Children of about eight and up who already own 8 mm building bricks want a robot that they can build, drive by radio and duel with against a friend's. We need a construction kit for a humanoid blaster robot on tracks, with arms and hands that can be posed. It fires a harmless projectile, registers hits by itself, and reacts to a hit so that both players see it. The child builds it without tools. Anything electrical arrives closed, with connections that cannot be swapped. It is used on dry indoor floors with a separate 2.4 GHz handset.

The maker is a construction-toy factory with its own tool room, moulding, printing, assembly and packing. Its suppliers offer castings, pressings, turned parts, extrusions, springs, rubber goods, motors and electronics.

| Need | Target or limit |
|---|---|
| Volume | 50,000 kits a year |
| Factory cost | 20 euros at most |
| Height, arms down | 220 mm at most |
| Running gear, length by width | 130 by 110 mm at most |
| Mass | 600 g at most |
| Ground clearance | 10 mm at least |
| Driving | 0.3 m/s; climbs 10 degrees |
| Play on one charge | 0.5 h; 3.7 V supply, charged from 5 V USB |
| Projectile | 0.08 J at most; flies 0.5 m; nothing else can be fired |
| Hit | scored from 2 m, shown within 2 s |
| Each hand | holds 10 g in any pose |
| Toy safety | EN 71-1, EN IEC 62115 |
| Brick fit | 8 mm grid; brick 9.6 and plate 3.2 mm high; stud 4.8 mm |
| Beam fit | pin hole 4.9 mm with 6.2 by 0.8 mm recess; cross axle 4.8 mm with 1.8 mm ribs; bar 3.2 mm; gears module 1 |

The designer's answer:

**1. What the floor asks of the tracks**

At the 600 g limit, a 10 degree ramp pulls back with 0.6 × 9.81 × sin 10° = 1.0 N, or 0.5 N per track, before friction. The robot is tall, so the tracks must also keep it upright. With its centre of mass 100 mm up, the ramp moves the load line 18 mm. Track axles 64 mm apart put the ends of the ground contact 32 mm from the middle, which leaves 14 mm for uneven loading. A 48 mm wheelbase would leave only 6 mm.

Each track runs on two 40-tooth gears. Forty acetal links of 6.4 mm pitch make a loop 111 mm long. A moulded rubber belt would grip better, but a child can build and mend a chain of links, and one mould serves all 80. Each hook has a 1.2 mm mouth that springs over a 1.8 mm bar.

**2. Two track motors in a narrow hull**

Steering needs a motor for each track. A 130-size motor is 15.1 mm across its flats. Two side by side need 30.2 mm, and a case four grid cells wide has only 29.4 mm inside. Five cells would widen the running gear from 94.4 to 110.4 mm, over the limit. So the motors lie one above the other in a case three cells wide.

Each motor drives a single-start worm and a 20-tooth wheel, then a 12:36 spur pair: 20 × 3 = 60:1. Spur pairs of 3:1 alone would need four stages. The worm's lead angle is about 6 degrees, so it should also hold the robot still without a brake.

- Torque: 0.7 mN m × 60 × 0.43 estimated efficiency = 0.018 N m. At the 20.5 mm chain radius that is 0.88 N per track, against 0.5 N for the ramp.
- Speed: 10,500 rpm / 60 = 175 rpm. At 128 mm of track per turn, that is 0.37 m/s.

The gears are acetal. The clusters run on 2 mm steel pins and the output hubs run directly in the ABS shells, which saves bought bearings.

**3. Carrying a tall body on pinned beams**

The front leg, the waist and an L-shaped brace form a pinned triangle on each side. Upright legs with one pin at each end would fold as a four-bar linkage. The brace also holds the rear leg, and a long pin ties the two braces together.

**4. A hit that both players see**

A lamp is cheap but easy to miss. Instead, the robot sheds its chest armour, which the child presses back on. Three pegs hold it with an estimated 3 N in all.

A crank with a 5.66 mm throw rocks a hammer inside the torso. As its nose meets the armour, the rod's line passes 14.7 mm from the hammer's pivot, and the nose pushes 24.8 mm from it. The N20 gear motor gives 0.045 N m: 0.045 / 0.00566 = 8.0 N in the rod, and 8.0 × 14.7 / 24.8 = 4.7 N at the nose, before friction. The nose bears on the armour over a band about 7 mm high, which takes in the height of the pegs' centre, so the armour should come off nearly square. The crank turns at 60 rpm, so the stroke is over within a second.

**5. A shot that leaves the armour on**

One motor for crank and trigger would save a part, but every shot would then knock off the armour. A second N20 therefore turns the trigger shaft through mitre gears. Magnets in the two hubs and a Hall switch for each let the controller park both mechanisms. The case shuts the magnets in.

Two levers pass the darts' tails one after the other. Tipping a dart free takes about 1 N at 12 mm from the shaft, or 0.012 N m. Allowing 0.02 N m with friction, the shaft's 0.04 N m is enough.

**6. A launcher for one kind of dart**

The launcher is the size of a 1 × 4 brick, with its lid welded on. Its steel spring has 0.32 mm wire, 12 coils and a 4.28 mm mean diameter.

- Rate: 79,000 × 0.32⁴ / (8 × 4.28³ × 12) = 0.11 N/mm.
- Loaded: from 28 to 12.9 mm, giving 1.7 N and ½ × 1.66 × 0.0151 = 0.0125 J.

The spring pushes on two ears of the dart. A plain 3.2 mm bar slides up inside the coil, which is 3.96 mm clear, and loads nothing. The dart's hook catches 0.5 mm deep behind a sill. Hooks above and below let it go in either way up.

**7. Arms posed by hand**

Four powered joints in each arm would need eight servos. At about 9 g each they add 72 g to an estimated 540 g, which breaks the mass limit. The joints are acetal pins with 0.03 mm interference, estimated to hold 0.055 N m. The heavier arm needs about 0.015 N m, and 10 g at 95 mm adds 0.009 N m. But a hole and a pin each 0.01 mm off can leave a third of the interference, and so about 0.018 N m. The fingers clip on 3.2 mm bars.

**8. Power, eyes and leads in the belly**

Three AAA cells side by side are 31.5 mm wide, too much for a 24 mm wide power box. A 400 mAh lithium pouch cell of 26.5 × 20 × 8 mm fits under the board.

The board is 0.8 mm FR4, still to be laid out in four layers, two of them planes for motor current. It sits high enough for a USB plug to pass over the right dart's tail. An infrared diode and a receiver look out through the belly, so scoring needs no judge.

A four-core ribbon serves the track motors, with a slack loop under the waist. An eight-core lead serves the blast motors and Hall switches. Their keyed plugs differ in pitch and pole count, so they cannot be swapped.

**9. Making hundreds of elements at this volume**

Fifty thousand kits use four million track links a year, so the plastic elements are injection moulded.

- ABS for the cases and nearly all bricks, plates and beams: walls mostly of 1.2 to 1.5 mm, and 0.6 degrees of draft on most outer faces. Studs grip by 0.04 mm, which needs tools held to 0.01 mm.
- Acetal for pins, axles, gears, links and ball joints, which slide or snap.
- Clear red polycarbonate for the visor, lenses and darts.
- Holes across the mould's opening need slides, so most beams have all their holes one way and use a plain two-plate mould.
- One mould serves every colour of an element.
- Bought: motors, cell, switches, infrared diode and receiver, connectors, steel pins, screws, magnets, foam pad and silicone bands. The springs are coiled and the board is made and populated to order.

**10. Order of building**

In the factory:
1. Press the worms on the track motors. Lay gears, pins and motors in the right drive shell, and screw on the left one.
2. Put switch, cell and board on the power base, plug them in, then screw on the cover.
3. Close the blast case over its motors, and weld each launcher over its spring.

By the child:
1. Pin the track frames, bumpers and legs to the drive.
2. Build the waist round the power box and plug in the drive ribbon.
3. Add the rear box, plug in its lead, and fit the levers.
4. Lay the torso round the hammer, then add head, shoulder pods, chest and wings.
5. Close the tracks, load the darts and plug on the arms.

For service, links and pinned parts come off by hand. The cell is reached through two screws under the power box, once the waist is taken apart.

**11. Check against the brief**

- Volume: not shown. Mould cavities, cycle times and assembly hours for 50,000 kits are to be worked out.
- Cost: not costed; it must be, against the 20 euros, before release. Hand-posed arms, bearings moulded into the shells and shared moulds serve it.
- Height: met, 194 mm; 206 mm with the wings fully raised.
- Running gear: met, 111 × 94.4 mm.
- Mass: met by estimate, 540 g; to be weighed.
- Ground clearance: met, 11.7 mm under the lowest beams.
- Speed: met by calculation, 0.37 m/s.
- Ramp: the torque is enough. Grip is to be tested, as hard acetal links need a friction coefficient of at least 0.18. Tipping is to be tested too, after working out the centre of mass, whose height and fore-and-aft place are assumed.
- Play time: to be tested. Half an hour allows 0.8 A on average. Both track motors at rated load take 0.9 A, which gives 27 minutes, but level floors ask for less than the ramp's 0.5 N per track. At 0.5 N each motor gives 0.7 × 0.5 / 0.88 = 0.4 mN m. From 1.35 A at its 3.7 mN m stall to 0.45 A at 0.7 mN m, its current falls by 0.3 A per mN m, so it then takes 0.36 A. Two take 0.72 A, which leaves 0.08 A for the electronics and the blast motors, whose average draw is still to be worked out.
- Supply: met, a 3.7 V cell.
- Charging and radio: not shown, as the USB socket, charger, 2.4 GHz radio and handset aren't in the model yet and must be designed.
- Projectile energy: met, 0.0125 J.
- Flight: to be tested. A 0.6 g dart leaving 84 mm up would fly about 0.8 m without losses.
- Other objects: a 3.2 mm bar cannot load the spring; other shapes are to be tested.
- Hit from 2 m: to be tested.
- Hit shown within 2 s: one crank turn takes 1 s; the pegs' release force is to be tested.
- Hand load: missed at the limits of tolerance, 0.018 against 0.024 N m. The joint pins must be made springy or matched to their holes; finger grip is to be tested.
- Toy safety: to be tested to both standards.
- Child's build: no step needs a tool, and the electrical cases arrive screwed shut; the force that small hands need is to be tested.
- Brick and beam fit: met, with 9.6 mm bricks, 3.2 mm plates and bars, 4.84 mm studs, 4.9 mm holes with 6.2 by 0.8 mm recesses, 4.76 mm axles with 1.8 mm ribs and, outside the drive case, module 1 gears.

Trade-offs I accept:
- Head and waist do not turn.
- The left arm must spread before it can swing all round, and the right forearm must twist before its elbow can use its full range.
- The slide switch is the only manual stop.

Still open: the cell plug is rated for a lasting 3 A, and all four motors running draw 2 × 0.45 + 2 × 0.15 = 1.2 A. Both track motors stalled draw 2.7 A, close to the rating, and all four stalled draw 3.8 A, which is over it, until the fuses trip. How warm the plug gets beside the cell by then is to be tested. If that is too warm, it needs a higher rating, or a controller that keeps the total under 3 A.

design.py (build123d, millimetres) builds the pieces and their assembly, and ends with product, the parts list, where each made piece names the folder of its shop programs. Part 1 of 4:

FILE: design.py
"""Tracked blaster robot, built from a kit of moulded bricks, beams and pins. It faces -x; its left side is -y."""

import math
from collections import Counter, namedtuple
from contextlib import contextmanager
from functools import cache

from build123d import *


# Stud system: the standard sizes of 8 mm building bricks
GRID = 8
PLATE = 3.2
BRICK = 3 * PLATE
PLAY = 0.2  # an element is this much smaller than its cells
WALL = 1.5
ROOF = 1.2
DRAFT = 0.6  # degrees
SEAT = 4.8  # room between the walls and tubes that grip a stud
SEAT_H = 1.8
GRIP = 0.04  # interference of a stud or an axle; it relies on brick tools, which hold 0.01
SPRUNG_GRIP = 0.08  # of a pin, peg or clip that gives
STUD_D = SEAT + GRIP
STUD_H = 1.7
STUD_LEAD = 0.2
TUBE_D = 6.5
TUBE_BORE = 4.6
BAR_D = 3.2
FLANGE = 1.6  # of a bracket
TALL = 5 * PLATE  # a brick with two rows of side studs
SLOPE_LIP = 2.0  # a slope's height at its low end
GRILLE_CURVE = [(-GRID, 2.8), (GRID, 6.2)]
HOOD_LIP, HOOD_VENT, HOOD_RIB = (2.3, 3.8), (8, 2.4), 0.7  # the lip's reach and height; the vent's width and height

# Pin and axle system: the standard sizes of the same bricks' beams
HOLE_D = 4.9
HOLE_LEAD = 0.14
HOLE_Z = 5.8  # above a brick's base
RECESS_D = 6.2
RECESS = 0.8
BEAM_W = 7.4
BEAM_T = GRID - PLAY
THIN_T = GRID / 2 - PLAY
BOSS_D = 6.8
PIN_D = HOLE_D + SPRUNG_GRIP
PIN_OVAL = (2.41, 2.51)  # a friction pin is relieved to these half axes, so that the hole bends its tube and doesn't crush it
SMOOTH_D = HOLE_D - 0.2
JOINT_D = HOLE_D + 0.03  # an arm's pins rub all round: about 0.055 N m, against 0.015 of the blaster arm's weight
PIN_BORE = 3.0
PIN_BARB, SHORT_BARB = 0.2, 0.15  # a side
PIN_LIP_D = HOLE_D + 2 * PIN_BARB
PIN_COLLAR_D = 6.0
PIN_SLOT = (1.4, 5.2)
AXLE_D = 4.76
AXLE_RIB = 1.8
CROSS_PLAY = 0.06
PEG_D, PEG_L, PEG_SLOT, PEG_RIB_R, PEG_STOP = 4.8, 5.2, 3, 0.8, 2.1
PEG_BARB, PEG_CREST, PEG_RAMP = 0.15, 4, 20  # a side; its distance from the plate; degrees
PEG_SHIFT, PEG_POCKET_D = 0.8, 6.6
ANVIL_T = 1.7

# Gears
PRESSURE_ANGLE = 20
TOOTH_W = 3.6
SPROCKET_TEETH = 40
CRANK_TEETH = 24
CRANK_HOLE = GRID / 2  # the crank gear's holes lie this far out, along both axes
MITRE_TEETH, MITRE_D = 12, 13
MITRE_FACES = (4.4, 6.6)  # from the apex to the two ends of the teeth
SPACER_T = 2.4

# Tracks
WHEELBASE = 64
TRACK_Y = 32
LINK_PITCH = 6.4
LINK_W = 21.6
LINK_H = 3.1  # from the bar to the tread
LINK_BAR_D = 1.8
LINK_MOUTH = 1.2  # of a hook, which springs over the next link's bar
HOOK_X = LINK_PITCH - 0.08  # the hooks' play lies behind the bar, so that a taut track has the gears' pitch
TREAD_L = 4.6
TREAD_Z = 1.7
WRAP_STEP = 2 * 360 / SPROCKET_TEETH  # a link spans two teeth
WRAP_R = LINK_PITCH / 2 / math.sin(math.radians(WRAP_STEP / 2))
AXLE_Z = WRAP_R + LINK_H

# Arms
BALL_D = 12.8
NECK_D = 6.2
BALL_FLAT = 4.4  # the base half's dome ends this far from the seam
BALL_CORE = 0.5  # how far the pin's bore runs into the neck
SLEEVE_D = 11
SLEEVE_L = 9
HANDLE_OUT = 8  # from a bar plate's studs to its bar
HANDLE_Z = 2
FINGER_Y = 3.5
FINGER_W = 4.6
FINGER_TIP = (15, -5)
CLAW_LOAD = 0.01
CLIP_D = 5.8
CLIP_MOUTH = 2.8

# Wing pack
STRUT_ROOT = 12
STRUT_REACH = 17.6
STRUT_BEND = 22.5
WING_INNER = 20  # from the middle to a wing's pivot boss
WING_RIM, WING_FACE = GRID, 12.6  # from its pivot boss
WING_SOCKETS = [(GRID * k, GRID, GRID / 2) for k in (1, 2)]
WING_OUTLINE = [(-5, 12), (-5.2, -2), (10.5, -68), (16, -74), (21.5, -70), (20, -5), (20, 12)]
WING_TIES = [(16, -24), (16, -64)]
COWL_OUTLINE = [(12, -18), (12, -74), (16, -86), (24, -91), (28, -89), (28, -18.2)]
COWL_SLOT = (21.5, -49, 2.4, 18)
COWL_WALL = 2

# Heights below are measured from the track axles.
# Twin drive: two 130 motors, each with a worm and a spur stage
DRIVE_OUTLINE = (-36, 44, -12, 28, 4)  # x from, to; z from, to; corner radius
CASE_HALF = 1.5 * GRID - PLAY / 2
CASE_WALL = 1.2
DRIVE_HOLES = dict.fromkeys([(-32, 0), (-24, 0), (-32, 24), (-24, 24), (-8, 24), (40, 24)], GRID)  # place: depth
DRIVE_SCREWS = [(-17, 12), (12, 8)]
DRIVE_MODULE = 0.5
DRIVE_WORM_D = 5
DRIVE_WORM_L = 8
WHEEL_TEETH, PINION_TEETH, OUTPUT_TEETH = 20, 12, 36
MOTOR_Z = {-1: -2.5, 1: 18.5}  # the left track's motor lies below the right one's
OUTPUT_Y = (3.6, 6.6)
CLUSTER_HALF = 7
GEAR_PIN, PILOT_PIN = (2, 20), (3, 6)
GEAR_PIN_FITS = (-0.03, 0.1)  # its blind holes in the right shell, and in the left one, which lifts off
MOTOR_D, MOTOR_FLATS, MOTOR_L, MOTOR_CAP = 20.1, 15.1, 25, 5
MOTOR_BOSS = (6.1, 1.6)
MOTOR_SHAFT = (2, 9)
MOTOR_TAB_Y, MOTOR_TAB_L = 6.6, 3
WORM_GAP = 2.2  # from the motor's face to its worm
SCREW_D, SCREW_HEAD, SCREW_PILOT, SCREW_POST = 2.2, (4.2, 1.8), 1.7, 4.6
CASE_SCREW_L = 16
SCREW_SEAT = CASE_HALF - SCREW_HEAD[1] - 2 * PLAY
RIBBON_X = -30.5
DRIVE_RELIEF = (2.5, 11, 18, 5.5)  # in each front corner: its depth; z from, to; its distance from the seam
DRIVE_PANELS = ((-16, 0), 23.4, 7, 0.8)  # sunk in each side: their x; z; size; depth
DRIVE_KEYHOLE = (-8, 21, 2.4, 0.3)  # under the hole between them: x; z; width; depth
DRIVE_TABS, TAB_W, TAB_H = [(-16, -12, 90), (34.5, 28, -90), (-36, 6.5, 0), (44, -6, 180)], 3, 2  # x, z on the outline, and the angle inward
LEAD_IN = 0.5
WIRE_D, THIN_WIRE_D, CELL_WIRE_D, WIRE_GAP = 0.9, 0.7, 1.1, 0.1
WIRE_BEND = 3.2  # radius, in diameters

# Rear box and its two N20 gear motors, one for the crank and one for the trigger shaft
CRANK_X = 24
BOX_X = CRANK_X - HOLE_Z  # the base of the box's bricks, whose studs point aft
BOX_Z = 64
TRIGGER_X = CRANK_X + BRICK + PLATE
TRIGGER_Z = 72
BLAST_OUTLINE = (17.1, 43.6, 28.2, 65.1, 2)
BLAST_HOLES = {(32, 32): GRID, (TRIGGER_X, 48): GRID / 2}
BLAST_SCREWS = [(40.1, 31.7), (30.4, 61.2)]
BLAST_FACE_Z = 59
BLAST_LEAD_Z = 31
HUB_Z, MAGNET_Z, CRANK_HUB_TOP = 1, 3, 20.8  # above a gear motor's face
MAGNET, MAGNET_SEAT = (3, 1), 2.35  # its seat's distance from the axis; the case's bore shuts it in
HALL, HALL_Y = (4, 1.5, 3), 7.2  # a TO-92S Hall switch, and its distance from the seam
HALL_PITCH, HALL_LEG_L = 1.27, 3
N20_W, N20_H, N20_GEARS, N20_CAN = 12, 10, 9, 15
N20_SHAFT = (3, 2.5, 10)  # diameter, over the flat, length
N20_BOSS = (4, 0.8)
LEVER_HOLES = (8.8, 16.8)
BAND = (1.0, 1.2)

# Power box, in its own coordinates
POWER_H = 2 * BRICK
POWER_FACE = PLAY / 2 - 3 * GRID
POWER_SCREWS = [(-12, 0), (20, 0)]
BOARD_Z, BOARD_T = 13.2, 0.8  # high, so that a USB plug passes over the right dart
BOARD_TOP = BOARD_Z + BOARD_T
BOARD_PEGS, BOARD_PEG_D = [(-12, -8), (-12, 8)], 1.5
POCKET_X = 16  # the middle of the open pocket behind each launcher
USB_MOUTH, USB_W, USB_H, USB_LIP = 10.4, 8.4, 3, 0.7  # micro-B: the y of its mouth, its window, and how far it overhangs the board
BELLY_Y = -3.6
EYE_Z, DIODE_Y, SENSOR_Y = 10.8, BELLY_Y + 4.1, BELLY_Y - 4.1
EYE_X = POWER_FACE + CASE_WALL + PLAY  # the tips of the infrared diode and the sensor
EYE_D, EYE_HOLE_D, EYE_RING_D, EYE_L = 3, 3.1, 4.6, 4.1
DIODE_PITCH, DIODE_LEG_L = 2, 1.8
SENSOR, SENSOR_PITCH = (4.8, 5, 3), 1.27
LAMP_Z, LAMP_D = 14.8, 1.2
SWITCH, SWITCH_Z, SWITCH_PITCH, SWITCH_PIN_L = (3.7, 8.5, 3.5), 5.9, 2, 2.6  # an SS-12D00 slide switch
KNOB_W, KNOB_L, KNOB_TRAVEL = 1.5, 7.4, 2
OVAL, SUNK = (7.7, 3.6), 0.3
DIMPLE_Z, DIMPLE_D, DIMPLE_PITCH = 1.7, 2, 5
CELL, CELL_X, CELL_Z = (26.5, 20, 8), 4, PLATE - SUNK
CELL_PAD, CELL_PAD_X = (6, 16), -5.5
CELL_RISER = (21.7, -3.8)  # where the cell's leads pass the board's edge
SWITCH_RISER = (-16.5, -9.8)  # and the switch's

# Side-entry sockets: Molex Pico-Lock 504050 (1.5 pitch, 3 A) and JST SH (1 pitch, 1 A). place: the middle of the mouth, on the board
Socket = namedtuple("Socket", "poles pitch wide deep high place")
SOCKETS = {
    "drive": Socket(4, 1.5, 9.7, 6.1, 2, Pos(POCKET_X, -9.9, BOARD_Z) * Rot(180, 0, 0)),
    "blast": Socket(8, 1, 10, 4.3, 2.9, Pos(POCKET_X, -9.7, BOARD_TOP) * Rot(0, 0, 180)),
    "cell": Socket(3, 1.5, 8.2, 6.1, 2, Pos(7, -1.5, BOARD_TOP) * Rot(0, 0, -90)),
    "switch": Socket(2, 1, 4, 4.3, 2.9, Pos(SWITCH_RISER[0], -4.8, BOARD_TOP) * Rot(0, 0, 180)),
}
PLUG_L = 2.4

# Dart launcher, in its own coordinates
BORE_Z = 5.8
LAUNCHER_SPLIT = 2 * PLATE
LAUNCHER_END = 2 * GRID - PLAY / 2 - WALL  # the inside of its end walls
DART_HEAD = (-19.5, 5.2)
DART_TAIL, DART_TIP = 41, (1.4, 1.6)  # the tip's diameter and length
LAUNCHER_ROOF = 0.95
DART_EAR = 2.2
DART_SILL = BAR_D / 2 + 0.1  # below its axis: it lies on both end walls
DART_CATCH, HOOK_W, HOOK_CREST, HOOK_RAMP = 0.5, 1.4, 1, 30
DART_HOOK = DART_SILL + DART_CATCH
DART_NECK = 1.1  # half its height behind the hooks
DART_OVERTRAVEL = 1.2
DART_GROOVE = (4.4, 1.8)  # in the beam that its tail passes
DART_DIP = 1.2  # the groove runs this much further down, where the lever presses the tail
DART_SEAT = 1.5  # where the spring bears on it
SPRING_D, SPRING_WIRE, SPRING_FREE, SPRING_COILS = 4.6, 0.32, 28, 12  # 1.7 N and 0.012 J when loaded

# Courses of the body
WAIST_Z = 48 - HOLE_Z
TORSO_Z = WAIST_Z + 10 * PLATE
SHOULDER_Z = TORSO_Z + 14 * PLATE + HOLE_Z
SHOULDER_Y = 4.5 * GRID + SLEEVE_L + GRID
UPPER_ARM = (3 * GRID + SLEEVE_L + GRID, 2 * GRID)  # from shoulder to elbow: along the arm, and back
CHEST_X = -26
CHEST_TOP = SHOULDER_Z + GRID - PEG_SHIFT
LAUNCHER_AT = (-2 * GRID, 3 * GRID, WAIST_Z + 4 * PLATE)
POWER_AT = (-GRID, 0, WAIST_Z + BRICK)
CRANK_Z = BOX_Z + 3 * GRID + SPACER_T + GRID / 2

# Hammer
HAMMER_PIVOT = (-GRID, -3 * GRID)
HAMMER_Z, HAMMER_H = TORSO_Z + 8 * PLATE, 15.4  # its underside clears the studs by 1.5
HAMMER_ARM, HAMMER_NOSE, HAMMER_RIB = 2 * GRID, (25, 14), 3.4
NOSE_D = 4

SPROCKET_TURN = {-1: 31.5, 1: 22.5}  # front, rear
CRANK_TURN = 105  # of its pin, from aft
LEVER_TURN = 27  # the left lever, ahead of plumb; the right one stands a quarter turn higher
WING_TILT = 19
ARM_POSE = {-1: (30, 12, 35, 18), 1: (27, 29, 29, 33)}  # swing, spread, twist, bend
FINGER_POSE = (-6, -6, 28)

# How far each friction joint goes from the pose until two elements meet; None: all round
RANGES = {
    "left swing": None, "left spread": [-10, 182], "left twist": None, "left elbow": [-24, 125],
    "right swing": [-163, 185], "right spread": [-165, 21.5], "right twist": [-284, 0], "right elbow": [-140, 64],
    "left inner finger": [-16.5, 99], "left outer finger": [-63, 99], "left thumb": [-14, 92],
    "right inner finger": [-16.5, 42], "right outer finger": [-63, 42], "right thumb": [-14, 92],
    "wings": [-23, 87],
}
CLEARED_BY = {"left swing": {"left spread": 20}, "right elbow": {"right twist": -45}}  # what must move first, for the whole range
BATTLE_POSE = {
    "left swing": 55, "left spread": 40, "left twist": -40, "left elbow": 30, "left inner finger": 40, "left outer finger": 40, "left thumb": 20,
    "right swing": 40, "right spread": -10, "right twist": -15, "right elbow": 15, "right inner finger": 25, "right outer finger": 25, "right thumb": 20, "wings": 55,
}
TRIP = (48.4, 50)  # the trigger shaft's angle where the right arm lands on its dart's tail, and where it has tipped the hook free
DART_TILT, DART_CLIMB, DART_FLIGHT, CHEST_TRAVEL = 1.1, 0.4, 70, 12

BASE = (Align.CENTER, Align.CENTER, Align.MIN)
CROWN = (Align.CENTER, Align.CENTER, Align.MAX)
X, Y, Z = Vector(1, 0, 0), Vector(0, 1, 0), Vector(0, 0, 1)
SIDES = {"left": -1, "right": 1}

# Where an element's own +z points
UP, DOWN = Rot(0, 0, 0), Rot(180, 0, 0)
LEFT, RIGHT = Rot(90, 0, 0), Rot(-90, 0, 0)
FORE, AFT = Rot(0, -90, 0), Rot(0, 90, 0)
OUT = {-1: LEFT, 1: RIGHT}

# A port is a place where an element plugs into another; way is the direction in which the plug points.
Port = namedtuple("Port", "kind at way reach", defaults=[0.05])
SOCKET_FOR = {"stud": "seat", "pin": "hole", "barbed pin": "hole", "peg": "hole", "axle": "cross", "bar": "clip"}


def ports(kind, points, way=Z, reach=0.05):
    return [Port(kind, Vector(p), way, reach) for p in points]


def element(part, *groups):
    part.ports = [port for group in groups for port in group]
    return part


def mirrored(part, plane):
    def flip(v):
        return v - plane.z_dir * (2 * v.dot(plane.z_dir))

    return element(mirror(part, plane), [p._replace(at=flip(p.at), way=flip(p.way)) for p in part.ports])


def cells(wide, long, z=0):
    """Centres of wide x long cells, with the long side along x."""
    return [((i - (long - 1) / 2) * GRID, (j - (wide - 1) / 2) * GRID, z) for i in range(long) for j in range(wide)]


def polar(radius, angle):
    return radius * math.cos(math.radians(angle)), radius * math.sin(math.radians(angle))


def turned(profile):
    """A solid of revolution about z through (radius, z) corners."""
    with BuildPart() as body:
        with BuildSketch(Plane.XZ):
            Polygon(*profile, align=None)
        revolve(axis=Axis.Z)
    return body.part


# ---------------------------------------------------------------- studded elements


@cache
def stud(bore=0):
    r = STUD_D / 2
    return turned([(bore / 2, 0), (r, 0), (r, STUD_H - STUD_LEAD), (r - STUD_LEAD, STUD_H), (bore / 2, STUD_H)])


def footprint(wide, long):
    with BuildSketch() as outline:
        Rectangle(long * GRID - PLAY, wide * GRID - PLAY)
    return outline.sketch


def underside(wide, long, ribbed=False):
    """The hollow under an element, between its walls and its tubes or pins. ribbed: ribs tie the pins to the walls."""
    with BuildSketch() as hollow:
        Rectangle((long - 1) * GRID + SEAT, (wide - 1) * GRID + SEAT)
        if min(wide, long) > 1:
            with GridLocations(GRID, GRID, long - 1, wide - 1):
                Circle(TUBE_D / 2, mode=Mode.SUBTRACT)
                Circle(TUBE_BORE / 2)
        elif max(wide, long) > 1:
            with GridLocations(GRID, GRID, max(long - 1, 1), max(wide - 1, 1)):
                Circle((GRID - SEAT) / 2, mode=Mode.SUBTRACT)
                if ribbed:
                    Rectangle(ROOF, GRID, mode=Mode.SUBTRACT)
    return hollow.sketch


@cache
def block(wide, long, high, studs=None, bore=0):
    """A brick, plate or tile. studs: their places on top, if not one on each cell; bore: if they are hollow."""
    tops = cells(wide, long, high) if studs is None else [(x, y, high) for x, y in studs]
    with BuildPart() as body:
        extrude(footprint(wide, long), high, taper=DRAFT)
        extrude(underside(wide, long, high > PLATE), high - ROOF, taper=DRAFT if high > PLATE else 0, mode=Mode.SUBTRACT)
        if tops:
            with Locations(*tops):
                add(stud(bore))
    return element(body.part, ports("stud", tops), ports("seat", cells(wide, long)))


@cache
def pin_hole(long=BEAM_T):
    """The room that a pin takes, along z, with a recess at each end for its collar or lip."""
    r, big, shoulder, end = HOLE_D / 2, RECESS_D / 2, long / 2 - RECESS, long / 2 + PLAY / 2
    mouth = [(r, shoulder - HOLE_LEAD), (r + HOLE_LEAD, shoulder), (big - 0.04, shoulder), (big, end), (0, end)]
    return turned([(radius, -z) for radius, z in reversed(mouth)] + mouth)


def hole_boss(high):
    """Section of the boss that carries a pin hole across a brick's hollow."""
    with BuildSketch() as boss:
        with Locations((0, HOLE_Z)):
            Circle(BOSS_D / 2)
        neck = [(BOSS_D / 2, HOLE_Z), (BOSS_D / 2 + 0.06, high - ROOF / 2)]
        Polygon(*neck, *[(-x, z) for x, z in reversed(neck)], align=None)
    return boss.sketch


def holed_brick(long):
    holes = cells(1, max(long - 1, 1), HOLE_Z)
    with BuildPart() as body:
        add(block(1, long, BRICK, bore=PIN_BORE))
        for x, _, _ in holes:
            extrude(Pos(x, 0, 0) * (Plane.XZ * hole_boss(BRICK)), SEAT / 2 + WALL / 2, both=True)
        with Locations(*[Pos(p) * LEFT for p in holes]):
            add(pin_hole(), mode=Mode.SUBTRACT)
    return element(body.part, block(1, long, BRICK).ports, ports("hole", holes, Y))


def hub_brick(holes, flanks):
    """A 2x2 brick with a pin hole in the x faces named by holes, and a stud on the y faces named by flanks."""
    side = GRID - PLAY / 2
    bores = [(s * GRID / 2, 0, HOLE_Z) for s in holes]
    with BuildPart() as body:
        add(block(2, 2, BRICK))
        for s in holes:
            extrude(Plane.YZ * hole_boss(BRICK), s * (side - WALL / 2))
        with BuildSketch():
            Rectangle(2 * RECESS + PLAY, GRID)
        extrude(amount=BRICK - ROOF / 2, taper=DRAFT, mode=Mode.SUBTRACT)  # room for the pin's lip
        with Locations(*[Pos(s * GRID / 2, 0, HOLE_Z) * AFT for s in holes]):
            Cylinder(HOLE_D / 2, GRID, mode=Mode.SUBTRACT)
        with Locations(*[Pos(s * side, 0, HOLE_Z) * AFT for s in holes]):
            Cylinder(RECESS_D / 2, 2 * RECESS, mode=Mode.SUBTRACT)
        with Locations(*[Pos(0, s * GRID, HOLE_Z) * OUT[s] for s in flanks]):
            add(stud(PIN_BORE))
            Cylinder(STUD_D / 2, 2 * PLAY, align=CROWN)
    studs = [Port("stud", Vector(0, s * GRID, HOLE_Z), Y * s) for s in flanks]
    return element(body.part, block(2, 2, BRICK).ports, ports("hole", bores, X), studs)


def make_elbow_brick():
    """A holed brick 1x2 along y, in one with a plate 2x2, so that the elbow's torque doesn't hang on one row of studs."""
    tower, shoulder = -GRID, BEAM_T / 2 - RECESS
    high, low = [(tower, y, BRICK) for _, y, _ in cells(2, 1)], [(x + GRID / 2, y, PLATE) for x, y, _ in cells(2, 2)]
    with BuildPart() as body:
        extrude(footprint(2, 3), PLATE, taper=DRAFT)
        extrude(Pos(tower, 0) * footprint(2, 1), BRICK, taper=DRAFT)
        extrude(underside(2, 3), PLATE - ROOF, mode=Mode.SUBTRACT)
        with BuildSketch(Plane.XY.offset(PLATE - ROOF)):
            add(Pos(tower, 0) * footprint(2, 1))
            offset(amount=-WALL - PLAY / 2)
            Rectangle(4 * GRID, BOSS_D + PLAY, mode=Mode.SUBTRACT)
        extrude(amount=BRICK - PLATE, taper=DRAFT, mode=Mode.SUBTRACT)
        with Locations(Pos(tower, 0, HOLE_Z) * AFT):
            add(split(pin_hole(), Plane.XY, Keep.BOTTOM, mode=Mode.PRIVATE), mode=Mode.SUBTRACT)
            Cylinder(HOLE_D / 2, GRID / 2, align=BASE, mode=Mode.SUBTRACT)
            with Locations((0, 0, shoulder)):
                Cylinder(RECESS_D / 2, GRID / 2 - shoulder, align=BASE, mode=Mode.SUBTRACT)
        extrude(span(tower + shoulder, tower + GRID / 2, -RECESS_D / 2, RECESS_D / 2, HOLE_Z), GRID, taper=-DRAFT, mode=Mode.SUBTRACT)  # room for the pin's lip
        with Locations(*high):
            add(stud(PIN_BORE))
        with Locations(*low):
            add(stud())
    return element(body.part, ports("stud", high + low), ports("seat", cells(2, 3)), ports("hole", [(tower, 0, HOLE_Z)], X))


def make_socket_brick():
    """A brick 1x1 for a peg, whose barbs snap behind the short land in its -x wall."""
    r, room, land = HOLE_D / 2, HOLE_D / 2 + 2 * PEG_BARB, -SEAT / 2
    with BuildPart() as body:
        extrude(footprint(1, 1), BRICK, taper=DRAFT)
        extrude(underside(1, 1), PLATE - ROOF, mode=Mode.SUBTRACT)
        with Locations((0, 0, BRICK)):
            add(stud(PIN_BORE))
        with Locations(Pos(0, 0, HOLE_Z) * AFT):
            add(turned([(0, -GRID / 2), (r + 0.7, -GRID / 2), (r, 0.7 - GRID / 2), (r, land), (room, land), (room + 0.07, GRID / 2), (0, GRID / 2)]), mode=Mode.SUBTRACT)
    return element(body.part, block(1, 1, BRICK).ports, ports("hole", [(0, 0, HOLE_Z)], X))


def under_curve(points, drop=0):
    """The side view of a slope: all that lies under a line or an arc through (x, z) points, and level behind it."""
    top = [(x, z - drop) for x, z in points]
    with BuildSketch(Plane.XZ) as view:
        with BuildLine():
            ThreePointArc(*top) if len(top) == 3 else Line(*top)
            Polyline(top[-1], (top[-1][0] + 2 * GRID, top[-1][1]), (top[-1][0] + 2 * GRID, -1), (top[0][0], -1), top[0])
        make_face()
    return extrude(view.sketch, 3 * GRID, both=True, mode=Mode.PRIVATE)


def slope(wide, long, curve, studs=()):
    """An element whose top falls toward -x along curve."""
    high = max(z for _, z in curve)
    with BuildPart() as hollow:
        extrude(underside(wide, long), high, taper=DRAFT)
        add(under_curve(curve, ROOF + PLAY), mode=Mode.INTERSECT)
        extrude(underside(wide, long), SEAT_H, taper=DRAFT)
    with BuildPart() as body:
        extrude(footprint(wide, long), high + 1, taper=DRAFT)
        add(under_curve(curve), mode=Mode.INTERSECT)
        add(hollow.part, mode=Mode.SUBTRACT)
        if studs:
            with Locations(*studs):
                add(stud())
    return element(body.part, ports("stud", studs), ports("seat", cells(wide, long)))


def barrel(axis_x, radius, high, half, bevel, sunk=0):
    """A crown of that radius about a y axis, high at axis_x, whose edges fall by bevel (across, down) at +-half. sunk: its middle, between two ribs."""
    with BuildPart() as crown:
        with BuildSketch(Plane.YZ.offset(axis_x)):
            edge = [(half, high - radius), (half, high - bevel[1]), (half - bevel[0], high)]
            if sunk:
                edge += [(half - bevel[0] - HOOD_RIB, high), (half - bevel[0] - HOOD_RIB - sunk, high - sunk)]
            Polygon(*edge, *[(-y, z) for y, z in reversed(edge)], align=None)
        revolve(axis=Axis((axis_x, 0, high - radius), Y))
    return crown.part


def hood():
    """A 2x2 curved slope with bevelled sides, two ribs, and a lip that overhangs a vent toward -x."""
    (lip, lip_z), (vent_w, vent_h), front = HOOD_LIP, HOOD_VENT, PLAY / 2 - GRID
    high, radius, bevel, wall = 9.4, 36, (3.2, 2.8), 1.6
    with BuildPart() as hollow:
        extrude(underside(2, 2), high, taper=DRAFT)
        add(barrel(GRID, radius - wall, high - wall, GRID, bevel), mode=Mode.INTERSECT)
    with BuildPart() as body:
        extrude(span(front - lip, -front, front, -front), high + 1, taper=DRAFT)
        add(barrel(GRID, radius, high, GRID, bevel, sunk=SUNK), mode=Mode.INTERSECT)
        with BuildSketch(Plane.XZ):
            Polygon((front, 0), (front - 2 * lip, 2 * lip_z), (front - 2 * lip, 0), align=None)
        extrude(amount=GRID, both=True, mode=Mode.SUBTRACT)
        extrude(span(front - 2 * lip, front - PLAY, -vent_w / 2, vent_w / 2), vent_h, taper=DRAFT, mode=Mode.SUBTRACT)
        add(hollow.part, mode=Mode.SUBTRACT)
    return element(body.part, ports("seat", cells(2, 2)))


def bracket(rows):
    """A 1x2 plate along y, with a flange that hangs at +x and carries rows of side studs."""
    inner, face, low = GRID / 2, GRID / 2 + FLANGE, PLATE - rows * GRID + PLAY / 2
    studs = [(face, y, PLATE - GRID * (k + 0.5)) for k in range(rows) for y in (-GRID / 2, GRID / 2)]
    with BuildPart() as body:
        add(block(2, 1, PLATE))
        with BuildSketch(Plane.XZ):
            Polygon((inner - WALL / 2, PLATE), (inner - WALL / 2, 0), (inner, 0), (inner + PLAY, low), (face, low), (face, PLATE), align=None)
        extrude(amount=GRID - PLAY, both=True)
        with Locations(*[Pos(p) * AFT for p in studs]):
            add(stud(PIN_BORE))
    return element(body.part, block(2, 1, PLATE).ports, ports("stud", studs, X))


def make_plate_1x1(): return block(1, 1, PLATE)
def make_plate_1x2(): return block(1, 2, PLATE)
def make_plate_1x3(): return block(1, 3, PLATE)
def make_plate_1x4(): return block(1, 4, PLATE)
def make_plate_1x5(): return block(1, 5, PLATE)
def make_plate_2x2(): return block(2, 2, PLATE)
def make_plate_2x3(): return block(2, 3, PLATE)
def make_plate_2x4(): return block(2, 4, PLATE)
def make_plate_2x6(): return block(2, 6, PLATE)
def make_plate_4x4(): return block(4, 4, PLATE)
def make_brick_1x1(): return block(1, 1, BRICK)
def make_brick_1x2(): return block(1, 2, BRICK)
def make_brick_1x3(): return block(1, 3, BRICK)
def make_brick_1x4(): return block(1, 4, BRICK)
def make_brick_2x3(): return block(2, 3, BRICK)
def make_tile_1x1(): return block(1, 1, PLATE, studs=())
def make_tile_1x2(): return block(1, 2, PLATE, studs=())
def make_tile_1x3(): return block(1, 3, PLATE, studs=())
def make_tile_1x8(): return block(1, 8, PLATE, studs=())
def make_tile_2x2(): return block(2, 2, PLATE, studs=())
def make_tile_2x3(): return block(2, 3, PLATE, studs=())
def make_jumper_1x2(): return block(1, 2, PLATE, studs=((0, 0),))
def make_lens_1x1(): return block(1, 1, PLATE)
def make_lens_1x2(): return block(1, 2, PLATE, studs=((0, 0),))
def make_holed_brick_1x1(): return holed_brick(1)
def make_holed_brick_1x2(): return holed_brick(2)
def make_holed_brick_1x4(): return holed_brick(4)
def make_holed_brick_1x6(): return holed_brick(6)
def make_holed_brick_1x8(): return holed_brick(8)
def make_arm_brick(): return hub_brick(holes=[-1], flanks=[-1, 1])
def make_pod_brick(): return hub_brick(holes=[-1, 1], flanks=[1])
def make_slope_1x1(): return slope(1, 1, [(-4, SLOPE_LIP), (4, 5.8)])
def make_slope_1x3(): return slope(1, 3, [(-12, SLOPE_LIP), (4, BRICK)], studs=[(GRID, 0, BRICK)])
def make_curved_slope_1x2(): return slope(1, 2, [(-8, SLOPE_LIP), (0, 5.2), (8, 2 * PLATE)])
def make_curved_slope_2x2(): return slope(2, 2, [(-8, SLOPE_LIP), (0, 5.2), (8, 2 * PLATE)])
def make_curved_slope_1x3(): return slope(1, 3, [(-12, PLATE), (0, 6.8), (12, 8)])
def make_hood_2x2(): return hood()
def make_visor(): return hood()
def make_bracket_1x2(): return bracket(1)
def make_bracket_2x2(): return bracket(2)


def make_side_stud_brick():
    studs = [(x, GRID / 2, z) for x in (-GRID / 2, GRID / 2) for z in (GRID / 2, TALL - GRID / 2)]
    with BuildPart() as body:
        add(block(1, 2, TALL))
        with Locations(*[Pos(p) * RIGHT for p in studs]):
            add(stud(PIN_BORE))
            Cylinder(STUD_D / 2, 2 * PLAY, align=CROWN)
    return element(body.part, block(1, 2, TALL).ports, ports("stud", studs, Y))


def overhang(high, curve):
    """A 1x2 inverted slope: it stands on its +x cell, and its underside rises toward -x along curve."""
    tops = cells(1, 2, high)
    with BuildPart() as body:
        extrude(footprint(1, 2), high, taper=DRAFT)
        with BuildSketch(Plane.XZ):
            with BuildLine():
                ThreePointArc(*curve) if len(curve) == 3 else Line(*curve)
                Polyline(curve[-1], (curve[0][0], 0), curve[0])
            make_face()
        extrude(amount=GRID, both=True, mode=Mode.SUBTRACT)
        extrude(Pos(GRID / 2, 0) * underside(1, 1), high - ROOF, taper=DRAFT, mode=Mode.SUBTRACT)
        with Locations(*tops):
            add(stud())
        with Locations((-GRID / 2, 0, high + STUD_H)):
            Cone(PIN_BORE / 2 - 0.1, PIN_BORE / 2, STUD_H + 2.5, align=CROWN, mode=Mode.SUBTRACT)
        with BuildSketch(Plane.XY.offset(high)):
            with Locations((-0.5, 0)):
                Rectangle(1.6, SEAT)
        extrude(amount=PLATE - high, taper=DRAFT, mode=Mode.SUBTRACT)
    return element(body.part, ports("stud", tops), ports("seat", [(GRID / 2, 0, 0)]))


def make_inverted_slope_1x2(): return overhang(BRICK, [(-GRID, BRICK - 1.6), (0, 0)])
def make_inverted_bow_1x2(): return overhang(2 * PLATE, [(-GRID, 3.6), (-4.4, 1), (0, 0)])


def make_brow():
    tops = [(GRID / 2, y, PLATE) for y in (-GRID / 2, GRID / 2)]
    with BuildPart() as body:
        add(block(2, 2, PLATE, studs=tuple(p[:2] for p in tops)))
        with BuildPart() as peak:
            with BuildSketch(Plane.XY.offset(PLATE)):
                with Locations((-GRID / 2, 0)):
                    Rectangle(GRID - 2 * PLAY, 2 * GRID - 2 * PLAY)
            extrude(amount=PLATE + 1, taper=DRAFT)
            add(under_curve([(-GRID, PLATE + 0.3), (0, 2 * PLATE)]), mode=Mode.INTERSECT)
    return element(body.part, ports("stud", tops), ports("seat", cells(2, 2)))


def make_grille_1x2():
    with BuildPart() as body:
        add(make_tile_1x2())
        with Locations((0, 0, PLATE)), GridLocations(0, 3.1, 1, 2):
            Box(2 * GRID, 1.5, ROOF, align=CROWN, mode=Mode.SUBTRACT)
    return element(body.part, make_tile_1x2().ports)


def make_grille_slope_1x2():
    with BuildPart() as body:
        add(slope(1, 2, GRILLE_CURVE))
        with BuildSketch(Plane.XY.offset(2 * PLATE)):
            with Locations(*[(x, 0) for x in (-5.4, -2.4, 2.4, 5.4)]):
                Rectangle(1.7, SEAT - 0.6)
        extrude(amount=SEAT_H - 2 * PLATE - 1, taper=DRAFT, mode=Mode.SUBTRACT)
    return element(body.part, ports("seat", cells(1, 2)))


def make_bib():
    """The 4x4 curved chest plate: it tapers toward -x and has a 1x2 notch at +x."""
    half, high, radius, bevel = 2 * GRID - PLAY / 2, 7.2, 130, (7, 2.2)
    notch = Pos(1.5 * GRID + 1, 0) * Rectangle(GRID + PLAY + 2, 2 * GRID + PLAY)
    with BuildSketch() as outline:
        edge = [(-half, 7.5), (-half + 4.4, half), (half, half)]
        Polygon(*[(x, -y) for x, y in edge], *reversed(edge), align=None)
        add(notch, mode=Mode.SUBTRACT)
    with BuildSketch() as room:
        add(underside(4, 4))
        with Locations((1.5 * GRID, 0)):
            Rectangle(2 * GRID - SEAT, 3 * GRID - SEAT, mode=Mode.SUBTRACT)
        with Locations(*[(-half, s * half) for s in (-1, 1)]):
            Rectangle(2 * GRID, 2 * GRID + 2, mode=Mode.SUBTRACT)
    with BuildPart() as hollow:
        extrude(room.sketch, PLATE - PLAY)
        add(barrel(half, radius - 1.4, high - 1.4, half + 1, bevel), mode=Mode.INTERSECT)
        extrude(room.sketch, SEAT_H)
    with BuildPart() as body:
        extrude(outline.sketch, high + 1, taper=DRAFT)
        add(barrel(half, radius, high, half + 1, bevel), mode=Mode.INTERSECT)
        add(hollow.part, mode=Mode.SUBTRACT)
    return element(body.part, ports("seat", [p for p in cells(4, 4) if abs(p[0]) < GRID or (p[0] > 0) == (abs(p[1]) > GRID)]))


def make_scoop():
    """The collar's air scoop: it stands on its two cells at x = 0 and reaches out toward -x."""
    reach, high = 15, 2 * PLATE
    with BuildPart() as body:
        with BuildSketch():
            with Locations(((GRID / 2 - PLAY / 2 - reach) / 2, 0)):
                Rectangle(GRID / 2 - PLAY / 2 + reach, 2 * GRID - PLAY)
        extrude(amount=high + 1, taper=DRAFT)
        add(under_curve([(-reach, WALL), (-6, high)]), mode=Mode.INTERSECT)
        extrude(underside(2, 1), high - ROOF, taper=DRAFT, mode=Mode.SUBTRACT)
        with BuildSketch(Plane.XY.offset(ROOF)):
            with Locations((-(reach + GRID / 2 - WALL) / 2, 0)):
                Rectangle(reach - GRID / 2 - WALL, 2 * GRID - 2 * WALL - 2 * PLAY)
        extrude(amount=high, taper=-DRAFT, mode=Mode.SUBTRACT)
    return element(body.part, ports("seat", cells(2, 1)))


def make_left_wedge():
    """A 1x2 plate with a wing on its -y side that runs out toward -x."""
    half = GRID - PLAY / 2
    with BuildPart() as body:
        with BuildSketch():
            Polygon((-half, GRID / 2 - PLAY / 2), (-half, -GRID / 2), (half, -1.5 * GRID + PLAY), (half, GRID / 2 - PLAY / 2), align=None)
        extrude(amount=PLATE, taper=DRAFT)
        extrude(underside(1, 2), PLATE - ROOF, mode=Mode.SUBTRACT)
        with Locations((-GRID / 2, 0, PLATE)):
            add(stud())
    return element(body.part, ports("stud", [(-GRID / 2, 0, PLATE)]), ports("seat", cells(1, 2)))


def make_right_wedge(): return mirrored(make_left_wedge(), Plane.XZ)


def make_round_lens_1x1():
    r, rim = SEAT / 2, BEAM_W / 2
    with BuildPart() as body:
        add(turned([(r, 0), (r + 1.1, 0), (r + 1.1, SEAT_H), (rim, SEAT_H), (rim, PLATE), (0, PLATE), (0, PLATE - ROOF), (r, PLATE - ROOF)]))
        with Locations((0, 0, PLATE)):
            add(stud())
    return element(body.part, make_plate_1x1().ports)


def make_round_lens_2x2():
    with BuildPart() as body:
        with BuildSketch():
            Circle(GRID - PLAY / 2)
        extrude(amount=PLATE, taper=DRAFT)
        fillet(body.edges().sort_by(Axis.Z)[-1], 0.4)
        with BuildSketch():
            Circle(TUBE_BORE / 2 - PLAY)
            with PolarLocations(GRID / math.sqrt(2), 4, 45):
                Circle(SEAT / 2)
                Rectangle(GRID / 2, SEAT - 1, align=(Align.MIN, Align.CENTER))
        extrude(amount=SEAT_H, mode=Mode.SUBTRACT)
    return element(body.part, ports("seat", cells(2, 2)))


def clip(outer):
    """A C that grips a bar at the origin and opens toward -x."""
    with BuildSketch() as jaws:
        Circle(outer / 2)
        Circle((BAR_D - SPRUNG_GRIP) / 2, mode=Mode.SUBTRACT)
        Polygon((0, CLIP_MOUTH / 2), (-1.2, CLIP_MOUTH / 2), (-outer / 2, 1.9), (-outer / 2, -1.9), (-1.2, -CLIP_MOUTH / 2), (0, -CLIP_MOUTH / 2), align=None, mode=Mode.SUBTRACT)
    return jaws.sketch


def make_clip_plate():
    with BuildPart() as body:
        add(make_plate_1x1())
        with BuildSketch():
            with Locations((-GRID, 0)):
                add(clip(CLIP_D))
            with Locations((-GRID / 2 - 0.5, 0)):
                Rectangle(2.4, 2.8)
        extrude(amount=PLATE - 2 * PLAY)
    return element(body.part, make_plate_1x1().ports)


def make_bar_plate():
    """A 1x2 plate along y with a bar in front of it, on three posts."""
    with BuildPart() as body:
        add(block(2, 1, PLATE))
        with Locations(Pos(HANDLE_OUT, 0, HANDLE_Z) * LEFT):
            Cylinder(BAR_D / 2, 4 * FINGER_Y)
        for y in (-2 * FINGER_Y + PLAY, 0, 2 * FINGER_Y - PLAY):
            with BuildSketch(Plane.XZ.offset(y)):
                with Locations((HANDLE_OUT, HANDLE_Z)):
                    Circle(HANDLE_Z)
                Polygon((GRID / 2 - 1, 0), (HANDLE_OUT, 0), (HANDLE_OUT, PLATE), (GRID / 2 - 1, PLATE), align=None)
            extrude(amount=0.8, both=True)
    return element(body.part, block(2, 1, PLATE).ports, ports("bar", [(HANDLE_OUT, 0, HANDLE_Z)], Y, GRID))


def make_peg_plate():
    """Its peg is two long fingers, whose barbs hold about 1 N in a socket brick and are free after 1.2 mm; two lugs stop it against the torso."""
    root, slope = ROOF - PLATE, math.tan(math.radians(PEG_RAMP))
    foot = PEG_RIB_R - 2 * PEG_BARB
    barb = [(foot, PEG_CREST - 2 * PEG_BARB / slope), (PEG_RIB_R, PEG_CREST), (PEG_RIB_R, PEG_CREST + PLAY), (PEG_RIB_R - (PEG_L - PEG_CREST - PLAY) * slope, PEG_L)]
    with BuildPart() as peg:
        add(turned([(0, root), (PEG_D / 2 + 0.03, root), (SMOOTH_D / 2, PEG_L - 0.8), (SMOOTH_D / 2 - 0.3, PEG_L), (0, PEG_L)]))
        with GridLocations(0, HOLE_D + 2 * PEG_BARB - 2 * PEG_RIB_R, 1, 2):
            add(turned([(0, barb[0][1]), *barb, (0, PEG_L)]))
        with BuildSketch(Plane.XY.offset(root)):
            Rectangle(GRID, PEG_SLOT)
        extrude(amount=PEG_L - root, taper=-DRAFT, mode=Mode.SUBTRACT)
    with BuildPart() as body:
        extrude(footprint(2, 2), PLATE, taper=DRAFT)
        with Locations(*cells(2, 2, PLATE)):
            add(stud(PIN_BORE))
            Cylinder(PIN_BORE / 2, ROOF, align=CROWN, mode=Mode.SUBTRACT)
        with Locations((PEG_SHIFT, 0, 0)):
            Cylinder(PEG_POCKET_D / 2, -root, align=BASE, mode=Mode.SUBTRACT)
        add(Pos(PEG_SHIFT, 0, 0) * DOWN * peg.part)
        with GridLocations(0, 1.5 * GRID, 1, 2):
            Box(GRID, WALL, PEG_STOP, align=CROWN)
    return element(body.part, ports("stud", cells(2, 2, PLATE)), ports("peg", [(PEG_SHIFT, 0, -PEG_L)], -Z, 1))


def make_anvil_tile():
    with BuildPart() as body:
        extrude(footprint(1, 2), ANVIL_T, taper=DRAFT)
        with Locations(*cells(1, 2, ANVIL_T)):
            add(stud(PIN_BORE))
    return element(body.part, ports("stud", cells(1, 2, ANVIL_T)))


# ---------------------------------------------------------------- pins, axles and beams


@cache
def prong(long=GRID, d=PIN_D):
    """One end of a pin along +z: collar, shank and two fingers. Their lips spring into a hole's recess, and have a ramp both ways."""
    lip, tip, r = long - RECESS, long - PLAY / 2, HOLE_D / 2 - 0.25
    reach = HOLE_D / 2 + (PIN_BARB if long >= GRID else SHORT_BARB)
    with BuildPart() as body:
        Cylinder(PIN_COLLAR_D / 2, RECESS, align=BASE)
        with BuildSketch():
            Circle(d / 2)
            if d == PIN_D:
                Ellipse(*PIN_OVAL, mode=Mode.INTERSECT)
        extrude(amount=lip)
        with GridLocations(0, 2 * (reach - r), 1, 2):  # each lip is off centre, so that it fits the hole when its finger is bent in
            add(turned([(0, lip - 0.3), (r - 0.4, lip - 0.3), (r, lip + 0.1), (r, lip + 0.2), (r - 0.3, tip), (0, tip)]))
        Cylinder(PIN_BORE / 2, long, align=BASE, mode=Mode.SUBTRACT)
        with Locations((0, 0, long)):
            Box(GRID, PIN_SLOT[0], min(PIN_SLOT[1], long - 0.4), align=CROWN, mode=Mode.SUBTRACT)
    return body.part


def prong_ports(long, way, root=(0, 0, 0)):
    """One for each hole that it passes; its lips snap behind the last. A half-length end holds mostly by friction."""
    *passed, last = [Vector(root) + way * (GRID * k + min(long, GRID) / 2) for k in range(math.ceil(long / GRID))]
    return ports("pin", passed, way, 0.3) + ports("barbed pin" if long >= GRID else "pin", [last], way, 0.3)


def pin(below):
    """A friction pin with its collar at the origin: one module up, and below mm down."""
    with BuildPart() as body:
        add(prong())
        add(DOWN * prong(below))
    return element(body.part, prong_ports(GRID, Z), prong_ports(below, -Z))


def make_pin(): return pin(GRID)
def make_long_pin(): return pin(2 * GRID)
def make_short_pin(): return pin(GRID // 2)


def make_crank_pin():
    """A spacer one module high, with a friction pin below and a smooth one above."""
    with BuildPart() as body:
        add(DOWN * prong())
        Cylinder(PIN_COLLAR_D / 2, GRID, align=BASE)
        with Locations((0, 0, GRID / 2)):
            Cylinder(BEAM_W / 2, BEAM_T)
        with Locations((0, 0, GRID)):
            add(prong(GRID, SMOOTH_D))
        Cylinder(PIN_BORE / 2, GRID, align=BASE, mode=Mode.SUBTRACT)
    return element(body.part, prong_ports(GRID, -Z), prong_ports(GRID, Z, root=(0, 0, GRID)))


def make_stud_pin():
    with BuildPart() as body:
        add(DOWN * prong())
        add(stud(PIN_BORE))
    return element(body.part, prong_ports(GRID, -Z), ports("stud", [(0, 0, 0)]))


def flatted(d, flats):
    with BuildSketch() as section:
        Circle(d / 2)
        Rectangle(d + 1, flats, mode=Mode.INTERSECT)
    return section.sketch


def cross():
    """Section of a cross axle."""
    with BuildSketch() as section:
        Rectangle(GRID, AXLE_RIB)
        Rectangle(AXLE_RIB, GRID)
        Circle(AXLE_D / 2, mode=Mode.INTERSECT)
    return section.sketch


def cross_hole():
    """It drives an axle by its ribs' flanks and grips only the tips of one pair, so that a thumb can push the axle in."""
    with BuildSketch() as section:
        add(flatted(AXLE_D - GRIP, AXLE_RIB + CROSS_PLAY))
        add(flatted(AXLE_D + CROSS_PLAY, AXLE_RIB + CROSS_PLAY), rotation=90)
    return section.sketch


def cross_bar(z0, z1):
    r, lead = AXLE_D / 2 + 0.1, 0.5
    with BuildPart() as body:
        extrude(Plane.XY.offset(z0) * cross(), z1 - z0)
        add(turned([(0, z0), (r - lead, z0), (r, z0 + lead), (r, z1 - lead), (r - lead, z1), (0, z1)]), mode=Mode.INTERSECT)
    return body.part


def axle(long):
    half = (long * GRID - PLAY) / 2
    return element(cross_bar(-half, half), ports("axle", [(0, 0, 0)], Z, half))


def make_axle_3(): return axle(3)
def make_axle_5(): return axle(5)
def make_axle_7(): return axle(7)
def make_axle_10(): return axle(10)


def make_axle_pin():
    with BuildPart() as body:
        add(DOWN * prong())
        Cylinder(PIN_COLLAR_D / 2, RECESS, align=CROWN)
        add(cross_bar(-0.5, GRID - 1))
    return element(body.part, prong_ports(GRID, -Z), ports("axle", [(0, 0, 0)], Z, GRID))


def spool(long):
    """The outside of a bush, about the origin."""
    r, waist, half, rim = BEAM_W / 2, 3.3, long / 2, 1.1
    return turned([(0, -half), (r, -half), (r, rim - half), (waist, rim - half + 0.4), (waist, half - rim - 0.4), (r, half - rim), (r, half), (0, half)])


def bush(long):
    with BuildPart() as body:
        add(spool(long))
        extrude(cross_hole(), long, both=True, mode=Mode.SUBTRACT)
    return element(body.part, ports("cross", [(0, 0, 0)]))


def make_bush(): return bush(BEAM_T)
def make_half_bush(): return bush(THIN_T)


def make_spacer_ring():
    with BuildPart() as body:
        Cylinder(BEAM_W / 2, SPACER_T - PLAY)
        extrude(cross_hole(), SPACER_T, both=True, mode=Mode.SUBTRACT)
    return element(body.part, ports("cross", [(0, 0, 0)]))


def make_stop_pin():
    """A bush from the origin up, with a two-module pin on top of it."""
    with BuildPart() as body:
        with Locations((0, 0, GRID / 2 + PLAY / 4)):
            add(spool(GRID - PLAY / 2))
        extrude(cross_hole(), GRID - 0.9, mode=Mode.SUBTRACT)
        with Locations((0, 0, GRID)):
            add(prong(2 * GRID))
    return element(body.part, ports("cross", [(0, 0, GRID / 2)]), prong_ports(2 * GRID, Z, root=(0, 0, GRID)))


def make_pin_joiner():
    half = GRID - PLAY / 2
    with BuildPart() as body:
        Cylinder(BEAM_W / 2, 2 * half)
        Cylinder(HOLE_D / 2, 2 * half, mode=Mode.SUBTRACT)
        with Locations((0, 0, half), (0, 0, -half)):
            Cylinder(RECESS_D / 2, 2 * RECESS, mode=Mode.SUBTRACT)
        Box(GRID, PIN_LIP_D + 0.1, 2 * RECESS + PLAY, mode=Mode.SUBTRACT)  # window for the pins' lips
    return element(body.part, ports("hole", [(0, 0, -GRID / 2), (0, 0, GRID / 2)]))


def make_pin_sleeve():
    """A pin that points down from the origin, under a sleeve with a pin hole."""
    with BuildPart() as body:
        add(DOWN * prong(GRID, JOINT_D))
        with Locations((0, 0, PLAY / 2)):
            Cylinder(SLEEVE_D / 2, SLEEVE_L - PLAY, align=BASE)
        chamfer(body.edges().filter_by(GeomType.CIRCLE).group_by(SortBy.RADIUS)[-1], 0.4)
        Cylinder(PIN_COLLAR_D / 2, PLAY, align=BASE)
        with Locations((0, 0, SLEEVE_L)):
            Cylinder(HOLE_D / 2, GRID, align=CROWN, mode=Mode.SUBTRACT)
            Cylinder(RECESS_D / 2, RECESS + PLAY / 2, align=CROWN, mode=Mode.SUBTRACT)
        with Locations((0, 0, SLEEVE_L - GRID)):
            Box(2 * GRID, PIN_LIP_D + 0.1, RECESS + PLAY / 2, align=BASE, mode=Mode.SUBTRACT)  # window for the pin's lip
    return element(body.part, prong_ports(GRID, -Z), ports("hole", [(0, 0, SLEEVE_L - GRID / 2)]))


def beam(*legs, thick=BEAM_T, crosses=()):
    """A beam through legs, each a row of (x, y) hole centres; the holes named in crosses take an axle."""
    points = list(dict.fromkeys(p for leg in legs for p in leg))
    rounds = [p for p in points if p not in crosses]
    with BuildSketch() as outline:
        for leg in legs:
            a, b = Vector(leg[0]), Vector(leg[-1])
            SlotCenterPoint((a + b) / 2, b, BEAM_W)
    with BuildPart() as body:
        extrude(outline.sketch, thick / 2, both=True, taper=DRAFT)
        with Locations(*rounds):
            add(pin_hole(thick), mode=Mode.SUBTRACT)
        for p in crosses:
            extrude(Pos(*p) * cross_hole(), thick, both=True, mode=Mode.SUBTRACT)
        gaps = [(Vector(a), Vector(b)) for leg in legs for a, b in zip(leg, leg[1:])]
        spots = [Pos((a + b) / 2) * Rot(0, 0, X.get_signed_angle(b - a, Z) + k) for a, b in gaps for k in (0, 180)]
        with BuildSketch(Plane.XY.offset(thick / 2), mode=Mode.PRIVATE) as pocket:  # between the holes
            with Locations(*spots):
                Polygon((-1.1, 2.7), (0, 0.9), (1.1, 2.7), align=None)
        pockets = extrude(pocket.sketch, -ROOF, taper=2, mode=Mode.SUBTRACT)
        mirror(pockets, Plane.XY, mode=Mode.SUBTRACT)
    return element(body.part, ports("hole", rounds), ports("cross", crosses))


def row(long):
    return [p[:2] for p in cells(1, long)]


def bent_beam(short, long):
    """An L with its corner at the origin, the long leg toward -x and the short one toward -y."""
    return beam([(-GRID * k, 0) for k in range(long)], [(0, -GRID * k) for k in range(short)])


def cross_beam(long, ends):
    """A beam whose end holes (-1, 1 or both) lie along y."""
    tip = (long - 1) * GRID / 2
    across = [(s * tip, 0) for s in ends]
    along = [p for p in row(long) if p not in across]
    with BuildPart() as body:
        with BuildSketch():
            SlotCenterToCenter(2 * tip, BEAM_W)
            with Locations(*across):
                Rectangle(BEAM_T, BEAM_T)
        extrude(amount=BEAM_T / 2, both=True, taper=DRAFT)
        for s in ends:
            with BuildSketch(Plane.XZ):
                with Locations((s * (tip + GRID / 2), 0)):
                    Rectangle(GRID, 2 * GRID)
                with Locations((s * tip, 0)):
                    Circle(BEAM_T / 2 - 0.05, mode=Mode.SUBTRACT)
            extrude(amount=GRID, both=True, mode=Mode.SUBTRACT)
        with Locations(*along, *[Pos(*p) * LEFT for p in across]):
            add(pin_hole(), mode=Mode.SUBTRACT)
    return element(body.part, ports("hole", along), ports("hole", across, Y))


def make_beam_2(): return beam(row(2))
def make_beam_3(): return beam(row(3))
def make_beam_4(): return beam(row(4))
def make_beam_5(): return beam(row(5))
def make_thin_beam_4(): return beam(row(4), thick=THIN_T, crosses=[row(4)[0], row(4)[-1]])
def make_bent_beam_2x4(): return bent_beam(2, 4)
def make_bent_beam_2x5(): return bent_beam(2, 5)
def make_bent_beam_3x5(): return bent_beam(3, 5)
def make_tee_beam(): return beam(row(3), [(0, GRID * k) for k in range(3)])
def make_cross_beam_4(): return cross_beam(4, [-1])
def make_cross_beam_5(): return cross_beam(5, [-1, 1])
def make_cross_beam_6(): return cross_beam(6, [-1, 1])


def make_thin_beam_3():
    """A groove across its +z face lets a dart's tail pass, whichever way up it lies, and dip toward -x.
    The back of the hole at that end grips a stud, as a pin's end would stand in the tail's way"""
    wide, deep = DART_GROOVE
    seat, *holes = row(3)
    with BuildPart() as body:
        add(beam(row(3), thick=THIN_T))
        with Locations(seat):
            Cylinder(BOSS_D / 2, THIN_T / 2, align=CROWN)
            Cylinder(SEAT / 2, THIN_T / 2, align=CROWN, mode=Mode.SUBTRACT)
        with BuildSketch(Plane.XZ):
            with Locations((LAUNCHER_AT[2] + BORE_Z - BOX_Z - DART_DIP / 2, THIN_T / 2)):
                RectangleRounded(wide + DART_DIP, 2 * deep, deep - PLAY)
        extrude(amount=GRID, both=True, mode=Mode.SUBTRACT)
    return element(body.part, ports("hole", holes), ports("seat", [(*seat, -(THIN_T + PLAY) / 2)]))

def make_pivot_tile():
    pivot, root, long = Vector(0, -GRID / 2, PLATE), 2 * PLATE - PLAY / 2, HAMMER_H + PLAY
    with BuildPart() as body:
        add(make_tile_2x2())
        with Locations(pivot):
            Cylinder(BOSS_D / 2, root - PLATE, align=BASE)
            with Locations((0, 0, root - PLATE)):
                add(prong(long, SMOOTH_D))
            shank = root + long - PIN_SLOT[1] - PLATE
            Cylinder(PIN_BORE / 2 + PLAY, shank, align=BASE)
            Cone(PIN_BORE / 2 - 0.15, PIN_BORE / 2, shank, align=BASE, mode=Mode.SUBTRACT)
    return element(body.part, make_tile_2x2().ports, ports("barbed pin", [(0, pivot.Y, root + long / 2)]))


def make_hammer():
    """It rocks on a tall hub, and the rod takes its post. Its nose meets the chest armour at the centre of the three pegs."""
    wrist, nose = Vector(HAMMER_ARM, 0), Vector(HAMMER_NOSE)
    arm_h, slant = CRANK_Z + 1.5 * GRID - PLAY / 2 - HAMMER_Z, HAMMER_H * math.tan(math.radians(DRAFT))
    with BuildPart() as body:
        with BuildSketch():
            SlotCenterPoint(wrist / 2, wrist, HAMMER_RIB)
            SlotCenterPoint((wrist + nose) / 2, nose, HAMMER_RIB)
            with Locations(wrist):
                Circle(BOSS_D / 2)
        extrude(amount=arm_h, taper=DRAFT)
        Cone(BEAM_T / 2, BEAM_T / 2 - slant, HAMMER_H, align=BASE)
        with Locations(nose):
            Cone(NOSE_D / 2 + slant, NOSE_D / 2, HAMMER_H, align=BASE)
        with Locations(wrist):
            post = [(SMOOTH_D / 2 + slant / 4, arm_h), (SMOOTH_D / 2 - slant / 4, arm_h + BEAM_T - LEAD_IN), (SMOOTH_D / 2 - LEAD_IN, arm_h + BEAM_T)]
            add(turned([(0, arm_h), *post, (0, arm_h + BEAM_T)]))
            Cone(PIN_BORE / 2, PIN_BORE / 2 - slant, arm_h + BEAM_T - ROOF, align=BASE, mode=Mode.SUBTRACT)
        with Locations((0, 0, HAMMER_H / 2)):
            add(pin_hole(HAMMER_H), mode=Mode.SUBTRACT)
    return element(body.part, ports("hole", [(0, 0, HAMMER_H / 2)]))


# ---------------------------------------------------------------- gears and track


def gear_outline(teeth, module, backlash, root=1.25, tip=0.9, mitre=False):
    """Involute teeth, one of them centred on +x; root and tip in modules from the pitch circle.
    mitre: the teeth of a 45 degree bevel gear's back cone, as seen from its apex on the plane of its pitch circle."""
    spread = math.sqrt(2) if mitre else 1
    pitch_r, angle = spread * module * teeth / 2, math.radians(PRESSURE_ANGLE)
    base_r, root_r, tip_r = pitch_r * math.cos(angle), pitch_r - root * module, pitch_r + tip * module

    def half(r):
        roll = math.acos(min(base_r / r, 1))
        return spread * math.degrees((math.pi * module / 2 - backlash) / (2 * pitch_r) + math.tan(angle) - angle - math.tan(roll) + roll)

    def at(r, turn):
        return polar(pitch_r / spread * r / (2 * pitch_r - r) if mitre else r, turn)

    start = max(base_r, root_r)
    radii, step = [start, (start + tip_r) / 2, tip_r], 360 / teeth
    rise = [at(r, -half(r)) for r in radii]
    fall = [at(r, half(r)) for r in reversed(radii)]
    gap = [fall[-1], at(root_r, half(root_r)), at(root_r, step - half(root_r)), at(start, step - half(start))]
    with BuildLine() as tooth:
        ThreePointArc(*rise)
        Line(rise[-1], fall[0])
        ThreePointArc(*fall)
        Polyline(*(gap if start > root_r else gap[1:3]))
    return Face(Wire([edge.rotate(Axis.Z, k * step) for k in range(teeth) for edge in tooth.edges()]))


def mitre_teeth():
    """The teeth of a module 1 mitre gear, which lie below its apex at the origin."""
    back = MITRE_FACES[1]
    sections = [Pos(0, 0, -d) * gear_outline(MITRE_TEETH, 2 * d / MITRE_TEETH, 0.4 * d / MITRE_TEETH, mitre=True) for d in MITRE_FACES]
    with BuildPart() as teeth:
        loft(sections, ruled=True)
        Cylinder(MITRE_D / 2, 4 * back, mode=Mode.INTERSECT)
    return teeth.part


def worm(module, pitch_d, z0, z1, backlash):
    """A single-start, right-handed worm whose crest crosses +x at z = 0."""
    lead, flank = math.pi * module, math.tan(math.radians(PRESSURE_ANGLE))
    root_r, tip_r = pitch_d / 2 - 1.15 * module, pitch_d / 2 + 0.9 * module

    def gap(r):
        return lead / 4 + backlash / 2 + (r - pitch_d / 2) * flank

    with BuildPart() as groove:
        with BuildSketch(Plane.XZ):
            over = tip_r + 0.1
            Polygon((root_r, -gap(root_r)), (over, -gap(over)), (over, gap(over)), (root_r, gap(root_r)), align=None)
        sweep(path=Edge.make_helix(lead, lead, pitch_d / 2), is_frenet=True)
    with BuildPart() as body:
        lead_in = tip_r - root_r - 0.1
        add(Rot(0, 0, 45) * turned([(0, z0), (tip_r - lead_in, z0), (tip_r, z0 + lead_in), (tip_r, z1 - lead_in), (tip_r - lead_in, z1), (0, z1)]))
        for k in range(math.floor(z0 / lead) - 2, math.ceil(z1 / lead) + 1):
            add(Pos(0, 0, (k + 0.5) * lead) * groove.part, mode=Mode.SUBTRACT)
    return body.part
